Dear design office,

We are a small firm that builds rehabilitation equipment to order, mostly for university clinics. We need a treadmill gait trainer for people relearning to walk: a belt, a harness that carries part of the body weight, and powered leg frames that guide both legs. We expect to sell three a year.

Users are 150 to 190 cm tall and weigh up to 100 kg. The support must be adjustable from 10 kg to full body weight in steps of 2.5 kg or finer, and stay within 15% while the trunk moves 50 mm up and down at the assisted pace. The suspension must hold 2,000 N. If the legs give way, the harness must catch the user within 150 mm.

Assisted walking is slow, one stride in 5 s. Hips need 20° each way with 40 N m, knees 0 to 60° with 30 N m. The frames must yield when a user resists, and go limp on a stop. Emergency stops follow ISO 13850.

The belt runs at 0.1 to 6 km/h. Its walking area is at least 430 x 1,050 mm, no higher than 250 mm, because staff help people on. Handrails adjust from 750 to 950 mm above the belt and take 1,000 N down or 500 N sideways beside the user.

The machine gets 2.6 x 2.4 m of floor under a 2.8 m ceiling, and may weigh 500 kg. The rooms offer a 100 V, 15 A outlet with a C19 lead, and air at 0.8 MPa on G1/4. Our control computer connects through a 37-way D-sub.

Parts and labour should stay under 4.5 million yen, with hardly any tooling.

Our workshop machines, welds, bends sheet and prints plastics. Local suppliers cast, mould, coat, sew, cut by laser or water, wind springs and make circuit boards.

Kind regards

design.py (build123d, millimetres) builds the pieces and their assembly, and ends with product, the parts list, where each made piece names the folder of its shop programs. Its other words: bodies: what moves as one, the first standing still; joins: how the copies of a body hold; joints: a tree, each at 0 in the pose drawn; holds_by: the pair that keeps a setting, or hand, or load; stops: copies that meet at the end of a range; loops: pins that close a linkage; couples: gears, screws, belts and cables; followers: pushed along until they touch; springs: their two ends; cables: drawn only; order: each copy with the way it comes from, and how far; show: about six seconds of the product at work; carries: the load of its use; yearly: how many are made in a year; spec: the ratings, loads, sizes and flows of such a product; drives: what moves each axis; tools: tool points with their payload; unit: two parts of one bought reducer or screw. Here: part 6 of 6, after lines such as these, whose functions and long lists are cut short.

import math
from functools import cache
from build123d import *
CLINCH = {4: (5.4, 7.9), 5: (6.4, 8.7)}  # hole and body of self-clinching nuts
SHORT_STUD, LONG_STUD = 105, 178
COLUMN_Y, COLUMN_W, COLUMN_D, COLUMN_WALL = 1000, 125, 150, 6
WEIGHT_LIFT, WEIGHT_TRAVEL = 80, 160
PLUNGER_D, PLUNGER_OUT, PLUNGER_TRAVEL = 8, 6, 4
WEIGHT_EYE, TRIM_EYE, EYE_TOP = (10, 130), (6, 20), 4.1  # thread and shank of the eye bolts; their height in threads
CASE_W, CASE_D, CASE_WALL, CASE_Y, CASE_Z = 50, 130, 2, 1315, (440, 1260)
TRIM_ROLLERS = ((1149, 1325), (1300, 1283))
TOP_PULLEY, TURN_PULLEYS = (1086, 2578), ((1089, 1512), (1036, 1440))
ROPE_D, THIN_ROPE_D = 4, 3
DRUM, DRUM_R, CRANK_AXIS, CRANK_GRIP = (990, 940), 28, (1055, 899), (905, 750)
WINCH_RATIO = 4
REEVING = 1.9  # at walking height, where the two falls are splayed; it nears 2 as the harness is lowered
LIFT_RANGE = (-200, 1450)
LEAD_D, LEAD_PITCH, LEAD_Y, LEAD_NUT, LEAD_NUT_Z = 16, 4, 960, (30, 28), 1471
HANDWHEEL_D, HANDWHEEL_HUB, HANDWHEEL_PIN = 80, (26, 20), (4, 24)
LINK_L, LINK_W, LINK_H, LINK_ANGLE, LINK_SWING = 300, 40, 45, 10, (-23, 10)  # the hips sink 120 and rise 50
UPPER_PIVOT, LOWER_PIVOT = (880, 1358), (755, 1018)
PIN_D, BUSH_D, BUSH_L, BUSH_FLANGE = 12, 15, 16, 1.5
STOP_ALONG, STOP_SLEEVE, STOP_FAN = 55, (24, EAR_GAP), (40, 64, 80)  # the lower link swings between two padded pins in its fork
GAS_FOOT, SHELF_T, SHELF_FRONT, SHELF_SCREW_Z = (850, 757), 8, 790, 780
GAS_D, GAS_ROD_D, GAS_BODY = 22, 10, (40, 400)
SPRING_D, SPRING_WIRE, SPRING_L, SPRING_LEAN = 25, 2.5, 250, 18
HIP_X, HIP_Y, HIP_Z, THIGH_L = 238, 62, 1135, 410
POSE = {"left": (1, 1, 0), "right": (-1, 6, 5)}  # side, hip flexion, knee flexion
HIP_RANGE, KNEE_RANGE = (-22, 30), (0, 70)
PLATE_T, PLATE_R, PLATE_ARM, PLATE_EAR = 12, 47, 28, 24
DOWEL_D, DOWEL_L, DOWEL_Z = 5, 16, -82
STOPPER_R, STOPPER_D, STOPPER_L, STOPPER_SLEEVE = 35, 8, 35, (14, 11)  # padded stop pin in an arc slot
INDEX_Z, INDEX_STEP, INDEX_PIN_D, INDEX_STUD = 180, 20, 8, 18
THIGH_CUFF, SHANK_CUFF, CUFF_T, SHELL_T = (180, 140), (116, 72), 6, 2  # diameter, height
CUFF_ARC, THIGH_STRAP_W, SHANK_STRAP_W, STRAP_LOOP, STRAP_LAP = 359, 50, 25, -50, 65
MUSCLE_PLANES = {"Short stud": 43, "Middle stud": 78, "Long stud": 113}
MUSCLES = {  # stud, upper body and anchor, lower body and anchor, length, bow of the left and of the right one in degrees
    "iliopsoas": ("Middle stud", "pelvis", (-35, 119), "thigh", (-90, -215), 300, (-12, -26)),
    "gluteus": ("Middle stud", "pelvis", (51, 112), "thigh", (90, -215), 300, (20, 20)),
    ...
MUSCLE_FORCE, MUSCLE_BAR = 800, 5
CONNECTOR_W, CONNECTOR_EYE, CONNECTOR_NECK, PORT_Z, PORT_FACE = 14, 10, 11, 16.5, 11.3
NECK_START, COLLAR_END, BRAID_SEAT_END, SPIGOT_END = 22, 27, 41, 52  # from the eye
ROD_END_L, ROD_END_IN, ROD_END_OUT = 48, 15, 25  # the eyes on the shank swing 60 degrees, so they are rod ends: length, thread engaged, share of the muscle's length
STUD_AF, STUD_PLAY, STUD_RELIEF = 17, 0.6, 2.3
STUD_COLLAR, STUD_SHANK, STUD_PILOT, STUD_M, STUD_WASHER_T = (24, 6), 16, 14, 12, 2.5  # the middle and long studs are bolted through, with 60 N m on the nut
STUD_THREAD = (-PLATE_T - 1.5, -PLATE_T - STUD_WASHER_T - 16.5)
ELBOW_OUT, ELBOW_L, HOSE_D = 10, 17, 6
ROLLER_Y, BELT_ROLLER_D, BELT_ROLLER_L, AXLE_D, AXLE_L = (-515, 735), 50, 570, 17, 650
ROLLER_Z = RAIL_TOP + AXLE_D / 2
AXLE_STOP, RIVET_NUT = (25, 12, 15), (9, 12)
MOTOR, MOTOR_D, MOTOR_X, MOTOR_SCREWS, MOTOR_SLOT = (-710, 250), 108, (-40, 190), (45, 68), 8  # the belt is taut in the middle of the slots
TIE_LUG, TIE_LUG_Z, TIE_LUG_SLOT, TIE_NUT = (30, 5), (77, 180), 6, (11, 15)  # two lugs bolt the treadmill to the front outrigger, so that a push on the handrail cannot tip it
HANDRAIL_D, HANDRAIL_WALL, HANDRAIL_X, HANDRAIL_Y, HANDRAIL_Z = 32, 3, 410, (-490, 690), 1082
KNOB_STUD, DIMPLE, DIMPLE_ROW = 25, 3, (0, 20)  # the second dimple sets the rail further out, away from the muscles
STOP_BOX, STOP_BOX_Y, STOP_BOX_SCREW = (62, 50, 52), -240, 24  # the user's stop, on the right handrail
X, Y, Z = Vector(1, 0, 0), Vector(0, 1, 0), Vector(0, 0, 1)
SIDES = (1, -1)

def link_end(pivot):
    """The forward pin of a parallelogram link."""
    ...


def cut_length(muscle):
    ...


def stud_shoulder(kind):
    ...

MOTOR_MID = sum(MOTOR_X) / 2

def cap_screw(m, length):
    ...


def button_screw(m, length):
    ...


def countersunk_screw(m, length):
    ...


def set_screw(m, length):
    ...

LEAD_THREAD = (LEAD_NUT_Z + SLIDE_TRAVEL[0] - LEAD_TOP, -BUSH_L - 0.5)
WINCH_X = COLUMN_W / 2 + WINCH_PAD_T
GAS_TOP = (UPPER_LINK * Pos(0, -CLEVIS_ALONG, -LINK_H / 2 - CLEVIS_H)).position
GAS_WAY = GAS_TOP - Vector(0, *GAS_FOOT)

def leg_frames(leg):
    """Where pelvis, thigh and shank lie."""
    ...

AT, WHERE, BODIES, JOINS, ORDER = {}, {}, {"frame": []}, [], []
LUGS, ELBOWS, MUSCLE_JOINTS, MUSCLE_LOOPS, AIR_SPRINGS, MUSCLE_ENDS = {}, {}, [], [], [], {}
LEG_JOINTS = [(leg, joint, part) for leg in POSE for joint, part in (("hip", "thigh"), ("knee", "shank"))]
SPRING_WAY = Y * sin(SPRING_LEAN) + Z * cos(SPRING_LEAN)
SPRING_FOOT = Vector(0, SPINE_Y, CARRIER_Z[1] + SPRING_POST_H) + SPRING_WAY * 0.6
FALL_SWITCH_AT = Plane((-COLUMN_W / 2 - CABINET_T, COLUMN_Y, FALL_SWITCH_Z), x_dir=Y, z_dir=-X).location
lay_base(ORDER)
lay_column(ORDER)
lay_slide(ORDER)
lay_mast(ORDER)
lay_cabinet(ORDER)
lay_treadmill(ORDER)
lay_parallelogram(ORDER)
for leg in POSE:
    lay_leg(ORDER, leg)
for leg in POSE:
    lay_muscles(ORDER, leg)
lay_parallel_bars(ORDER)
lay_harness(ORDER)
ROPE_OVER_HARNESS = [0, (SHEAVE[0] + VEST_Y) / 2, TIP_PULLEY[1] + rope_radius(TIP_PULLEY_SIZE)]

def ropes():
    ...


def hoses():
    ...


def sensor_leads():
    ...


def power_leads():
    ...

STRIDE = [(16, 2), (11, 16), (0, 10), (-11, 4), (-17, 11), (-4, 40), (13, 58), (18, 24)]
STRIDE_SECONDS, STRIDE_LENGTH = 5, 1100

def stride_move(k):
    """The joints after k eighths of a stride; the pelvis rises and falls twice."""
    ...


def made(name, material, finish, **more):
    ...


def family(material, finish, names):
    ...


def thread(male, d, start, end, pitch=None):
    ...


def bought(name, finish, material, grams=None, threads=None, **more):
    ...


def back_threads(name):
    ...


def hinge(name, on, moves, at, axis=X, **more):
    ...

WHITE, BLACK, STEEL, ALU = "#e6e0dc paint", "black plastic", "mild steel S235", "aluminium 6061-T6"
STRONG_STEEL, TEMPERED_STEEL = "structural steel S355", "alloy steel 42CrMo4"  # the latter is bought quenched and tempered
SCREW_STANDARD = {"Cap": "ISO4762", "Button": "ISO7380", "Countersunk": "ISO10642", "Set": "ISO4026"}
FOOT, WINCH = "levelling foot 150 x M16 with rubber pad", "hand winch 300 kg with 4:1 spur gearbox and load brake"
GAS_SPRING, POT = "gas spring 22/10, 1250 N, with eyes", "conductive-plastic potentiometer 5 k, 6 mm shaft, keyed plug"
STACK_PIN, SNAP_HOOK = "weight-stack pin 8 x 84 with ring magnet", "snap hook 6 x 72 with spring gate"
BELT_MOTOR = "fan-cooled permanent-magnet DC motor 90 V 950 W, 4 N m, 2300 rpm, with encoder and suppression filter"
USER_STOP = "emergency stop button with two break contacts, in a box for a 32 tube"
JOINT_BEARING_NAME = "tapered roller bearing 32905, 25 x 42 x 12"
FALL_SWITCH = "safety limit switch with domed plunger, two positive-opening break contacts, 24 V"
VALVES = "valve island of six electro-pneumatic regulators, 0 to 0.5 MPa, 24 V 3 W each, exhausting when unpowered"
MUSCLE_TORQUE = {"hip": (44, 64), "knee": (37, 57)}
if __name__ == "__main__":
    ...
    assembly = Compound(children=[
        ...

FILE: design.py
        *[at * button_screw(5, 20) for at in AT["Button screw M5x20 with thread lock"]],  # Button screw M5x20 with thread lock
        *[at * button_screw(6, 8) for at in AT["Button screw M6x8"]],  # Button screw M6x8
        *[at * button_screw(6, 10) for at in AT["Button screw M6x10"]],  # Button screw M6x10
        *[at * button_screw(6, 16) for at in AT["Button screw M6x16"]],  # Button screw M6x16
        *[at * button_screw(6, 20) for at in AT["Button screw M6x20 with thread lock"]],  # Button screw M6x20 with thread lock
        *[at * button_screw(6, 30) for at in AT["Button screw M6x30 with thread lock"]],  # Button screw M6x30 with thread lock
        *[at * button_screw(6, 50) for at in AT["Button screw M6x50"]],  # Button screw M6x50
        *[at * button_screw(8, 20) for at in AT["Button screw M8x20"]],  # Button screw M8x20
        *[at * button_screw(8, 50) for at in AT["Button screw M8x50 with thread lock"]],  # Button screw M8x50 with thread lock
        *[at * cap_screw(3, 5) for at in AT["Cap screw M3x5"]],  # Cap screw M3x5
        *[at * cap_screw(3, 6) for at in AT["Cap screw M3x6"]],  # Cap screw M3x6
        *[at * cap_screw(4, 10) for at in AT["Cap screw M4x10"]],  # Cap screw M4x10
        *[at * cap_screw(5, 25) for at in AT["Cap screw M5x25 with thread lock"]],  # Cap screw M5x25 with thread lock
        AT["Cap screw M6x20"][0] * cap_screw(6, 20),  # Cap screw M6x20-1
        *[at * cap_screw(6, 40) for at in AT["Cap screw M6x40"]],  # Cap screw M6x40
        *[at * cap_screw(6, 45) for at in AT["Cap screw M6x45"]],  # Cap screw M6x45
        *[at * cap_screw(8, 16) for at in AT["Cap screw M8x16"]],  # Cap screw M8x16
        *[at * cap_screw(8, 16) for at in AT["Cap screw M8x16 with thread lock"]],  # Cap screw M8x16 with thread lock
        *[at * cap_screw(8, 25) for at in AT["Cap screw M8x25"]],  # Cap screw M8x25
        *[at * cap_screw(8, 30) for at in AT["Cap screw M8x30 with thread lock"]],  # Cap screw M8x30 with thread lock
        *[at * cap_screw(8, 40) for at in AT["Cap screw M8x40"]],  # Cap screw M8x40
        *[at * cap_screw(8, 45) for at in AT["Cap screw M8x45"]],  # Cap screw M8x45
        *[at * cap_screw(8, 50) for at in AT["Cap screw M8x50"]],  # Cap screw M8x50
        *[at * cap_screw(10, 25) for at in AT["Cap screw M10x25"]],  # Cap screw M10x25
        *[at * cap_screw(10, 40) for at in AT["Cap screw M10x40"]],  # Cap screw M10x40
        AT["Cap screw M10x45"][0] * cap_screw(10, 45),  # Cap screw M10x45-1
        *[at * cap_screw(10, 60) for at in AT["Cap screw M10x60"]],  # Cap screw M10x60
        *[at * cap_screw(10, 65) for at in AT["Cap screw M10x65"]],  # Cap screw M10x65
        AT["Cap screw M10x100"][0] * cap_screw(10, 100),  # Cap screw M10x100-1
        *[at * cap_screw(12, 25) for at in AT["Cap screw M12x25"]],  # Cap screw M12x25
        *[at * countersunk_screw(6, 45) for at in AT["Countersunk screw M6x45 with thread lock"]],  # Countersunk screw M6x45 with thread lock
        *[at * set_screw(4, 6) for at in AT["Set screw M4x6 with thread lock"]],  # Set screw M4x6 with thread lock
        *[at * set_screw(6, 6) for at in AT["Set screw M6x6"]],  # Set screw M6x6
        *[at * set_screw(6, 10) for at in AT["Set screw M6x10 with thread lock"]],  # Set screw M6x10 with thread lock
    ])

product = {
    "name": "Treadmill gait training robot with air-muscle leg orthosis",
    "yearly": 3,
    "pieces": {
        **family(STEEL, WHITE, [
            "Outrigger", "Outrigger cap", "Base rail", "Base cross tube", "Base spine", "Base plate", "Rear post", "Rear post cap",
            "Column", "Column foot", "Column head", "Winch pad", "Roller block", "Upper gusset", "Lower gusset", "Weight case", "Case cover", "Hatch cover", "Turn cheek",
            "Socket flange", "Mast socket", "Hoop", "Hoop spoke", "Eye tab", "Anchor tab", "Boom flange", "Mast cheek", "Guide tube", "Guide stay",
            "Tip cheek", "Hanger boss", "Front block", "Rear block", "Sheave cheek", "Bracket base", "Upper ear", "Lower ear", "Gas shelf",
            "Side rail", "Front tube", "Tie tube", "Tension lug", "Axle stop", "Foot sleeve", "Motor shelf", "Belly pan", "Pan front", "Pan back", "Nose floor",
            "Post pad", "Hood tab", "Socket cover", "Post foot", "Post", "Post collar", "Rope keeper", "Tip keeper", "Boom gusset", "Tie lug"]),
        **family(STRONG_STEEL, WHITE, ["Mast", "Boom", "Spreader"]),
        **family("steel DC01", WHITE, ["Cabinet shell", "Cabinet roof", "Cabinet floor", "Cabinet door", "Door rib", "Valve panel"]),
        **family(STEEL, "blackened steel", ["Weight block", "Trim weight", "Flywheel", "Motor pulley"]),
        **family(STEEL, "zinc steel", ["Belt roller", "Sheave", "Height arm"]),
        **family("steel C45", "zinc steel", ["Front axle", "Rear axle"]),
        **family("steel C45", "blackened steel", ["Joint shim", "Cup spacer"]),
        **family(STEEL, "black paint", ["Handrail"]),
        **family("stainless steel 304", "stainless steel", [
            "Weight rod", "Selector rod", "Trim rod", "Trim guide", "Rail arm", "Pulley spacer", "Tip spacer", "Sheave spacer", "Roller sleeve", "Slide sleeve", "Eye spacer"]),
        **family(STRONG_STEEL, "chrome", ["Post slide"]),
        **family(STRONG_STEEL, "black paint", ["Thigh shell", "Shank shell"]),
        **family(STRONG_STEEL, "zinc steel", ["Thigh stem", "Shank stem"]),
        **family(TEMPERED_STEEL, "zinc steel", ["Link pin", "Joint pin"]),
        **{name: made(name, TEMPERED_STEEL, "zinc steel", threads=[thread(True, STUD_M, *((0, 0, z) for z in STUD_THREAD))])[name] for name in ("Middle stud", "Long stud")},
        **made("Short stud", TEMPERED_STEEL, "zinc steel", threads=[thread(True, 10, (0, 0, -STUD_RELIEF), (0, 0, -PLATE_T))]),
        **family(ALU, WHITE, ["Slide plate", "Upper link", "Lower link", "Carrier plate", "Carrier spine", "Case plug", "Post head", "Rail clamp"]),
        **family(ALU, "aluminium", [
            "Gas clevis", "Pelvic bar", "Pelvic arm", "Hip post", "Pelvic crossbar", "Leg channel", "Thigh bar", "Shank bar", "Thigh plate", "Shank plate", "Cuff clamp", "Roller pulley"]),
        **family(ALU, "black anodised aluminium", ["Inlet connector", "End connector", "Socket connector"]),
        **family("aluminium 5052-H32", "aluminium", ["Pot bracket"]),
        **family("aluminium 5052-H32", "#8f9184 paint", ["Left tread", "Right tread"]),
        **made("Clamp ring", "copper", "copper", set=True),
        **family("acetal (POM)", BLACK, ["Pulley", "Tip pulley", "Rope bush", "Weight head", "Trim head"]),
        **family("acetal (POM)", "light grey plastic", ["Guide roller"]),
        **family("rubber", "black rubber", ["Buffer", "Cushion"]),
        **family("foam", "black fabric", ["Thigh cuff", "Shank cuff", "Loop pad"]),
        **family("fabric", "black fabric", ["Chest belt", "Riser", "Front strap", "Leg loop", "Leg strap"]),  # polyester webbing
        **family("PA12", BLACK, ["Left end cap", "Right end cap"]),
        **made("Deck", "plywood", "dark grey paint"),  # lacquered, and waxed under the belt
        **made("Nip guard", "plywood", "dark grey paint"),
        **made("Hood", "ABS V0", "#e6e0dc plastic"),
        **made("Assist spring", "spring steel", "blackened steel"),
        **made("Signal board", "FR4", "green plastic"),
        **{name: {"bought": f"{SCREW_STANDARD[name.split()[0]]} {name.split()[2]}"} for name in AT if " screw M" in name},
        "Lock nut": {"bought": "ISO7040 M10"},
        "Stud nut": {"bought": f"ISO7040 M{STUD_M}"},
        "Stud washer": {"bought": f"ISO7089 M{STUD_M}"},
        "Handwheel pin": {"bought": "ISO2338 {}x{}".format(*HANDWHEEL_PIN)},
        "Jaw nut": {"bought": "ISO7040 M6"},
        "Foot nut": {"bought": "ISO4035 M16"},
        "Gland nut": {"bought": "ISO4035 M16x1.5"},
        "Pot nut": {"bought": "ISO4035 M10x0.75"},
        "Rod end nut": {"bought": "ISO4035 M10"},
        "Roller washer": {"bought": "ISO7089 M10"},
        "Eye clip": {"bought": "DIN6799 8"},
        "Clevis clip": {"bought": "DIN6799 6"},
        "Plate dowel": {"bought": f"ISO2338 {DOWEL_D}x{DOWEL_L}"},
        **{f"Washer M{m}": {"bought": f"ISO7089 M{m}"} for m in (6, 8)},
        **{f"Clinch nut M{m}": {"bought": f"CLINCH M{m}"} for m in CLINCH},
        "Earth stud": {"bought": "STUD M4x12"},
        "Earth nut": {"bought": "ISO4032 M4"},
        "Socket nut": {"bought": "ISO4032 M3"},
        "Cable gland": {"bought": "GLAND M16"},
        "Board standoff": {"bought": "STANDOFF M3x10"},
        "Pulley bearing": {"bought": "BEARING 6200"},
        **{f"Roller bearing {which} ring": {"bought": "BEARING 6203"} for which in ("outer", "inner")},
        **{f"Joint bearing {which} ring": bought(JOINT_BEARING_NAME, "steel", "bearing steel 100Cr6", grams) for which, grams in (("outer", 23), ("inner", 41))},
        "Joint circlip": bought("circlip DIN 472 42 x 1.75", "blackened steel", "spring steel", flexible=True),
        **{name: bought(f"polyurethane tube {d} x {(d - bore) // 2}, Shore 95 A, cut to {length}", "black rubber", "TPU")
           for name, (d, length), bore in (("Stop sleeve", STOP_SLEEVE, PIN_D), ("Stopper sleeve", STOPPER_SLEEVE, STOPPER_D))},
        "Stopper": bought(f"hardened dowel pin ISO 8734 {STOPPER_D} x {STOPPER_L}", "steel", "bearing steel 100Cr6"),
        "Clevis pin": bought("clevis pin 8 x 27 with clip groove", "zinc steel", "steel C45"),
        "Rod end": bought("PTFE-lined rod end, ISO 12240-4 K, 10 x M10 male", "zinc steel", "steel C45", 55, [thread(True, 10, (0, 0, -19), (0, 0, -ROD_END_L))]),
        "Circlip": bought("circlip DIN 472 30 x 1.2", "blackened steel", "spring steel", flexible=True),
        "Rivet nut": bought("flush blind rivet nut M6 x 12", "zinc steel", STEEL, threads=[thread(False, 6, (0, 0, 0), (0, 0, RIVET_NUT[1]))]),
        "Tie nut": bought("flush blind rivet nut M8 x 15", "zinc steel", STEEL, threads=[thread(False, 8, (0, 0, 0), (0, 0, TIE_NUT[1]))]),
        "Weld nut": bought("weld nut DIN 929 M16", WHITE, STEEL, threads=[thread(False, 16, (0, 0, 0), (0, 0, 13))]),
        "Foot pad": bought(FOOT, "black rubber", "rubber"),
        "Base foot spindle": bought(FOOT, "#cfc8c2 paint", STEEL, 520, [thread(True, 16, (0, 0, 46), (0, 0, SHORT_STUD))]),
        "Treadmill foot spindle": bought(FOOT, "#cfc8c2 paint", STEEL, 630, [thread(True, 16, (0, 0, 46), (0, 0, LONG_STUD))]),
        "Hand knob": bought("star knob 46 with stud M8 x 25", BLACK, "PA6-GF30", 35, [thread(True, 8, (0, 0, 0), (0, 0, -KNOB_STUD))]),
        "Lock knob": bought("star knob 36 with stud M8 x 15", BLACK, "PA6-GF30", 22, [thread(True, 8, (0, 0, 0), (0, 0, -15))]),
        "Index knob": bought("star knob 30 with stud M6 x 18, class 8.8", BLACK, "PA6-GF30", 14, [thread(True, 6, (0, 0, 0), (0, 0, -INDEX_STUD))]),
        "Spring post": bought("spring anchor post M10 x 18", "zinc steel", STEEL, threads=[thread(True, 10, (0, 0, 0), (0, 0, -18))]),
        **{name: bought(f"eye bolt M{m} x {length}", "zinc steel", STEEL, threads=[thread(True, m, (0, 0, 0), (0, 0, -length))]) for name, (m, length) in (("Weight eye", WEIGHT_EYE), ("Trim eye", TRIM_EYE))},
        "Index pin": bought("locking pin 8 x 47 with grip and cotter hole, hardened", "stainless steel", "stainless steel 420"),
        "Spring cotter": bought("spring cotter clip DIN 11024, 2 mm", "zinc steel", "spring steel", flexible=True),
        "Lead screw": bought("trapezoidal lead screw Tr16 x 4 with a turned and cross-drilled end", "steel", "steel C45", threads=[thread(True, LEAD_D, *((0, 0, z) for z in LEAD_THREAD), LEAD_PITCH)]),
        "Lead nut": bought("square trapezoidal nut Tr16 x 4, weldable", "zinc steel", STEEL, threads=[thread(False, LEAD_D, (0, 0, 0), (0, 0, LEAD_NUT[1]), LEAD_PITCH)]),
        "Handwheel": bought("disc handwheel 80 with handle, bore 12, cross-drilled", "light grey plastic", "PA6-GF30"),
        "Selector pin": bought(STACK_PIN, "blackened steel", "steel C45", 70),
        "Selector magnet": bought(STACK_PIN, "nickel", "neodymium magnet", 2),
        "Shaft collar": bought("clamp collar 16 x 34 x 13", "blackened steel", STEEL),
        "Link bush": bought("flanged plain bush 12 x 15 x 16", "bronze", "sintered bronze"),
        **{name: bought(SNAP_HOOK, "stainless steel", "stainless steel 316") for name in ("Snap hook", "Snap hook gate")},
        "Harness ring": bought("welded ring 8 x 50", "stainless steel", "stainless steel 316"),
        "Rope thimble": bought("tube thimble for 3 mm wire rope", "stainless steel", "stainless steel 316"),
        "Rope ferrule": bought("swage ferrule for 3 mm wire rope", "dark grey paint", ALU),
        "Rope grip": bought("self-locking wedge grip for a loop of 3 mm wire rope, 1 kN", "zinc steel", "zinc"),
        "Belt buckle": bought("welded wire loop for 95 webbing", "stainless steel", "stainless steel 304"),
        "Belt tape": bought("sew-on hook-and-loop tape 90 x 130, both halves", "black fabric", "fabric"),
        **{f"{size} strap": bought(f"hook-and-loop cinch strap {width} with loop, for a girth to {girth}", "black fabric", "fabric")
           for size, width, girth in (("Thigh", THIGH_STRAP_W, 750), ("Shank", SHANK_STRAP_W, 480))},
        "Strap adjuster": bought("strap adjuster clip for 38 webbing, cam-locking, 5 kN", "black paint", ALU),
        "Turnbuckle": bought("turnbuckle M5, jaw and eye", "zinc steel", STEEL),
        "Winch frame": bought(WINCH, WHITE, STEEL, 3200),
        "Winch drum": bought(WINCH, "zinc steel", STEEL, 1900),
        "Winch crank": bought(WINCH, WHITE, STEEL, 700),
        "Winch grip": bought(WINCH, BLACK, "PP", 50),
        "Gas spring cylinder": bought(GAS_SPRING, "black paint", STEEL, 420),
        "Gas spring rod": bought(GAS_SPRING, "blackened steel", "steel C45", 160),
        "Potentiometer": bought(POT, "dark grey plastic", "PBT-GF30", 16, [thread(True, 10, (0, 0, 0), (0, 0, -8), 0.75)]),
        "Potentiometer shaft": bought(POT, "stainless steel", "stainless steel 303", 6),
        "Elbow": bought("push-in swivel elbow M5, 6 mm tube", "light grey plastic", "PBT-GF30", 5, [thread(True, 5, (0, 0, 0), (0, 0, -4))]),
        **{f"{leg.capitalize()} {muscle} braid": bought(f"expandable PET braided sleeve 25, cut to {cut_length(muscle)}", "black fabric", "PET", cut_length(muscle) * 0.03, flexible=True) for leg in POSE for muscle in MUSCLES},
        **{f"{leg.capitalize()} {muscle} bladder": bought(f"rubber tube 23 x 2, cut to {cut_length(muscle) - 2 * (BRAID_SEAT_END - COLLAR_END)}", "black rubber", "rubber NR") for leg in POSE for muscle in MUSCLES},
        "Running belt": bought("endless treadmill belt 480 x 2657 x 2, PVC on polyester", "#33352f rubber", "rubber"),
        "Drive belt": bought("ribbed belt 8 PJ 610", "black rubber", "rubber"),
        "Motor stator": bought(BELT_MOTOR, "black paint", STEEL, 6200),
        "Motor rotor": bought(BELT_MOTOR, "steel", "steel C45", 3800),
        "Belt drive": bought("PWM motor drive, 100 V AC to 90 V 15 A, with speed loop, mains filter and active power-factor correction", "aluminium", ALU, 700),
        "Contactor": bought("safety contactor 20 A with two make poles, two break poles and a mirror contact, coil 24 V 2 W with diode", "dark grey plastic", "PA6-GF30 V0", 200),
        "Braking resistor": bought("aluminium-housed braking resistor 4.7 ohm 100 W", "aluminium", ALU, 120),
        "Mains inlet": bought("snap-in mains inlet IEC 60320 C20, 16 A", BLACK, "PA6 V0", 25),
        "Mains switch": bought("snap-in two-pole rocker switch with thermal circuit breaker, 125 V 15 A", BLACK, "PA6 V0", 30),
        "Rail plug": bought("ribbed tube plug 32", BLACK, "TPE"),
        "Spreader plug": bought("ribbed tube plug 27", "white plastic", "TPE"),
        "Earth lug": bought("crimp ring lug M4 for 1.5 mm2", "tin", "copper"),
        "Earth washer": bought("serrated lock washer DIN 6798 M4", "zinc steel", "spring steel"),
        "Valve manifold": bought(VALVES, "aluminium", ALU, 1300, back_threads("Valve manifold")),
        "Muscle regulator": bought(VALVES, "light grey plastic", ALU, 250, [thread(False, 5, (0, 20, 55), (0, 20, 47))]),
        "Pressure sensor": bought("pressure sensor 0 to 1 MPa, 24 V, 1 to 5 V, M5", "dark grey plastic", "PBT-GF30", 8, [thread(True, 5, (0, 0, 0), (0, 0, -5))]),
        "Air tank": bought("air tank 7 l, 1 MPa, with safety valve and drain", "#3a5a8c paint", STEEL, 4500, back_threads("Air tank")),
        "Filter regulator": bought("filter regulator G1/4 with gauge, set to 0.5 MPa", "light grey plastic", ALU, 300, back_threads("Filter regulator")),
        "Dump valve": bought("3/2 soft-start and dump valve G1/4, 24 V 2 W, with silencer", "light grey plastic", ALU, 250, back_threads("Dump valve")),
        "Power supply": bought("power supply 100 V AC to 24 V 3.2 A, fused", "aluminium", ALU, 350, back_threads("Power supply")),
        "Safety relay": bought("two-channel safety relay 24 V 2 W with two outputs, feedback loop and monitored manual reset", "yellow plastic", "PA6 V0", 250, back_threads("Safety relay")),
        "Watchdog relay": bought("pulse-monitoring watchdog relay 24 V 1.5 W, 0.1 s, two make contacts", "light grey plastic", "PA6 V0", 120, back_threads("Watchdog relay")),
        "Fall switch": bought(FALL_SWITCH, "yellow plastic", "PA6-GF30 V0", 60),
        "Fall switch plunger": bought(FALL_SWITCH, "stainless steel", "stainless steel 303", 8),
        "Hose bulkhead": bought("bulkhead strip of twelve push-in unions, 6 mm tube", "brass", "brass C360", 330),
        "Stop button": bought("emergency stop button 22 mm, two break contacts", "#c0281e plastic", "PA6", 45, [thread(True, 22, (0, 0, 0), (0, 0, -14), 1.5)]),
        "Reset button": bought("push button 22 mm, one make contact", "#4aa84a plastic", "PA6", 35, [thread(True, 22, (0, 0, 0), (0, 0, -14), 1.5)]),
        "Stop box": bought(USER_STOP, "yellow plastic", "PC", 90, [thread(False, 5, (s * STOP_BOX_SCREW, 0, 1), (s * STOP_BOX_SCREW, 0, 13)) for s in SIDES]
                           + [thread(False, 22, (0, 0, STOP_BOX[2]), (0, 0, STOP_BOX[2] - 14), 1.5)]),
        "Stop box button": bought(USER_STOP, "#c0281e plastic", "PA6", 20, [thread(True, 22, (0, 0, 0), (0, 0, -12), 1.5)]),
        "Stop box saddle": bought("tube saddle 32, holes 48 apart", "zinc steel", STEEL),
        "Button nut": bought("ring nut M22 x 1.5", BLACK, "PA6", threads=[thread(False, 22, (0, 0, 0), (0, 0, 6), 1.5)]),
        "Air inlet": bought("bulkhead union G1/4 to 8 mm tube", "brass", "brass C360", threads=[thread(True, 16, (0, 0, 0), (0, 0, -16), 1.5), thread(False, 13.157, (0, 0, 16), (0, 0, 5), 1.337)]),
        "Signal socket": bought("D-sub socket, 37 ways", "zinc steel", STEEL, 20),
    },
    "bodies": BODIES,
    "joins": JOINS,
    "joints": [  # height and width of the hips, lengths of thigh and shank, cuffs and handrails are set before use, and stand at one setting
        hinge("crank", "frame", "crank", [WINCH_X + 130, *CRANK_AXIS], holds_by=["Winch frame-1", "Winch crank-1"]),
        hinge("drum", "frame", "drum", [WINCH_X + 60, *DRUM]),
        {"name": "harness lift", "type": "cord", "on": "frame", "moves": "harness", "at": ROPE_OVER_HARNESS, "axis": -Z, "range": LIFT_RANGE},
        {"name": "counterweight", "type": "cord", "on": "frame", "moves": "counterweight", "at": [0, COLUMN_Y, TURN_PULLEYS[1][1]], "axis": -Z, "range": [WEIGHT_LIFT - WEIGHT_TRAVEL, WEIGHT_LIFT], "holds_by": "load"},
        {"name": "trim weight", "type": "cord", "on": "frame", "moves": "trim weight", "at": [0, CASE_Y, TRIM_ROLLERS[1][1]], "axis": -Z, "range": [WEIGHT_LIFT - WEIGHT_TRAVEL, WEIGHT_LIFT], "holds_by": "load"},
        {"name": "fall switch", "type": "slide", "on": "frame", "moves": "fall plunger", "at": FALL_SWITCH_AT.position, "axis": -X, "range": [0, PLUNGER_TRAVEL]},
        hinge("parallelogram", "frame", "upper link", [0, *UPPER_PIVOT], -X, range=LINK_SWING, holds_by=["Gas spring cylinder-1", "Gas spring rod-1"]),
        hinge("carrier pivot", "upper link", "carrier", [0, *link_end(UPPER_PIVOT)]),
        hinge("lower pivot", "frame", "lower link", [0, *LOWER_PIVOT], -X),
        hinge("gas spring foot", "frame", "gas rod", [0, *GAS_FOOT]),
        {"name": "gas spring stroke", "type": "slide", "on": "gas rod", "moves": "gas cylinder", "at": GAS_TOP - GAS_WAY.normalized() * (GAS_BODY[1] - 30), "axis": GAS_WAY.normalized()},
        *[hinge(f"{leg} hip", "carrier", f"{leg} thigh", leg_frames(leg)["thigh"].position, -X, range=[a - hip for a in HIP_RANGE]) for leg, (_, hip, _) in POSE.items()],
        *[hinge(f"{leg} knee", f"{leg} thigh", f"{leg} shank", leg_frames(leg)["shank"].position, range=[a - knee for a in KNEE_RANGE]) for leg, (_, _, knee) in POSE.items()],
        *MUSCLE_JOINTS,
        hinge("belt", "frame", "front roller", [0, ROLLER_Y[0], ROLLER_Z], -X),
        hinge("rear roller", "frame", "rear roller", [0, ROLLER_Y[1], ROLLER_Z], -X),
        hinge("belt motor", "frame", "motor rotor", [MOTOR_MID, *MOTOR], -X),
    ],
    "loops": [
        {"between": ["lower link", "carrier"], "at": [0, *link_end(LOWER_PIVOT)], "axis": X},
        {"between": ["gas cylinder", "upper link"], "at": GAS_TOP, "axis": X},
        *MUSCLE_LOOPS,
    ],
    "couples": [
        {"follows": "drum", "drive": "crank", "ratio": -1 / WINCH_RATIO, "between": ["Winch drum-1", "Winch crank-1"], "unit": True},
        {"follows": "harness lift", "drive": "drum", "ratio": math.radians(DRUM_R + ROPE_D / 2) / REEVING, "drum": "Winch drum-1"},
        # One rope ties drum, harness and stacks. The ratio above holds while the stacks stand; with the winch at rest they sink REEVING times as far as the trunk rises, which is left out
        {"follows": "trim weight", "drive": "counterweight", "ratio": 1, "cable": True},
        {"follows": "rear roller", "drive": "belt", "between": ["Belt roller-2", "Belt roller-1"], "belt": "Running belt-1"},
        {"follows": "belt motor", "drive": "belt", "between": ["Motor pulley-1", "Roller pulley-1"], "belt": "Drive belt-1"},
    ],
    "followers": [{"joint": "fall switch", "between": ["Fall switch plunger-1", "Weight head-1"], "toward": -1}],
    "stops": [
        *[{"joint": "fall switch", "at": at, "between": ["Fall switch plunger-1", "Fall switch-1"]} for at in (0, PLUNGER_TRAVEL)],
        *[{"joint": "parallelogram", "at": swing, "between": ["Lower link-1", f"Stop sleeve-{k}"]} for k, swing in enumerate(LINK_SWING, 1)],
        *[{"joint": f"{leg} {joint}", "at": a - POSE[leg][1 + k % 2], "between": [f"{part.capitalize()} plate-{1 + k // 2}", f"Stopper sleeve-{k + 1}"]}
          for k, (leg, joint, part) in enumerate(LEG_JOINTS) for a in (HIP_RANGE, KNEE_RANGE)[k % 2]],
    ],
    "springs": [
        *AIR_SPRINGS,  # braids and bladders, which shorten with the air in them
        {"copy": "Assist spring-1", "from": ["carrier", SPRING_FOOT], "to": ["frame", SPRING_FOOT + SPRING_WAY * SPRING_L]},
    ],
    "drives": [
        *[{"joint": f"{leg} {joint}", "by": MUSCLE_ENDS[f"{leg} {'iliopsoas' if joint == 'hip' else 'biceps'}"], "rated": MUSCLE_TORQUE[joint][0],
           "peak": MUSCLE_TORQUE[joint][1], "speed": 60 if joint == "hip" else 120} for leg, joint, _ in LEG_JOINTS],
        {"joint": "belt", "by": ["Motor stator-1", "Motor rotor-1"], "rated": 13, "peak": 17, "speed": 3820},  # 6 km/h
    ],
    "tools": [{"on": f"Shank cuff-{k}", "at": WHERE[f"Shank cuff-{k}"].position + X * (SHANK_CUFF[0] / 2 - 3), "payload_kg": 5} for k in (2, 4)],
    "carries": [{"on": ["Spreader-1"], "newtons": 2000}, {"on": ["Deck-1"], "newtons": 1200}],
    # Mains, 100 V 14 A: C20 inlet, two-pole switch with a 15 A breaker, then two contactors in series and the belt's drive, and a three-core cable to the cabinet's power supply; the motor shelf has two earth screws, and the cabinet, its door and its panel have earth studs.
    # 90 V 12.5 A (15 A peak): from the PWM drive to the belt's motor, on 1.5 mm2; its speed sensor returns to the drive on a screened lead. When either contactor drops, its break poles put the braking resistor across the motor.
    # 24 V 3.2 A: from the power supply to the signal board's fuse, the watchdog and the safety relay; the relay's first output feeds both valve islands (0.8 A each), one contactor's coil and the dump valve (0.1 A each), its second the other coil.
    # 5 V 20 mA: from the board's regulator to the four potentiometers, on three-core leads; their wipers return through RC filters.
    # Each valve island has one multicore cable: switched 24 V, six commands of 0 to 10 V, and the six pressure sensors that plug into it.
    # The computer, in a cabinet of its own, reads 16 analogue inputs and RUN, and sets 13 outputs, at the D-sub socket. Each pass of its control loop pulses the watchdog, which opens 0.1 s after the last pulse.
    # The reset circuit runs through the computer's READY contact, which closes only while all commands are zero, and through the mirror contacts of both contactors, so that a welded one bars the next start.
    # The stop buttons on the cabinet and on the handrail, the watchdog and the fall switch lie in series in both channels of the safety relay. A stop brakes the belt and vents the muscles; a user who sinks draws the stack onto its buffers, and hangs in the harness.
    # Releasing a stop button starts nothing: the relay closes again only when the reset button is pressed and let go, and the dump valve then fills slowly.
    "cables": ropes() + hoses() + sensor_leads() + power_leads(),
    "order": ORDER,
    "show": [
        {"move": {"crank": 540, **stride_move(0)}, "seconds": 1.2},
        *[{"move": stride_move(k), "seconds": STRIDE_SECONDS / len(STRIDE), "steady": True} for k in range(1, len(STRIDE) + 1)],
    ],
    "spec": {
        "grams": 390000,
        "volts": 100, "watts": 1300,
        "flows": [{"of": "air", "bar": MUSCLE_BAR, "in": (WHERE[ELBOWS[name]] * Pos(ELBOW_L - 2, 0, ELBOW_OUT)).position,
                   "out": (WHERE[ends[0]] * Pos(0, 0, -SPIGOT_END - 3)).position, "bore": 2.5} for name, ends in MUSCLE_ENDS.items() if name.endswith("iliopsoas")],
        "loads": [{"on": f"{kind}-1", "newtons": MUSCLE_FORCE, "way": -Z, "at": (WHERE[f"{kind}-1"] * Pos(0, 0, stud_shoulder(kind) + CONNECTOR_W / 2)).position} for kind in MUSCLE_PLANES]
        + [{"on": "Handrail-1", "newtons": newtons, "way": way, "at": [HANDRAIL_X, HIP_Y, HANDRAIL_Z]} for newtons, way in ((1000, -Z), (500, X))],
    },
}
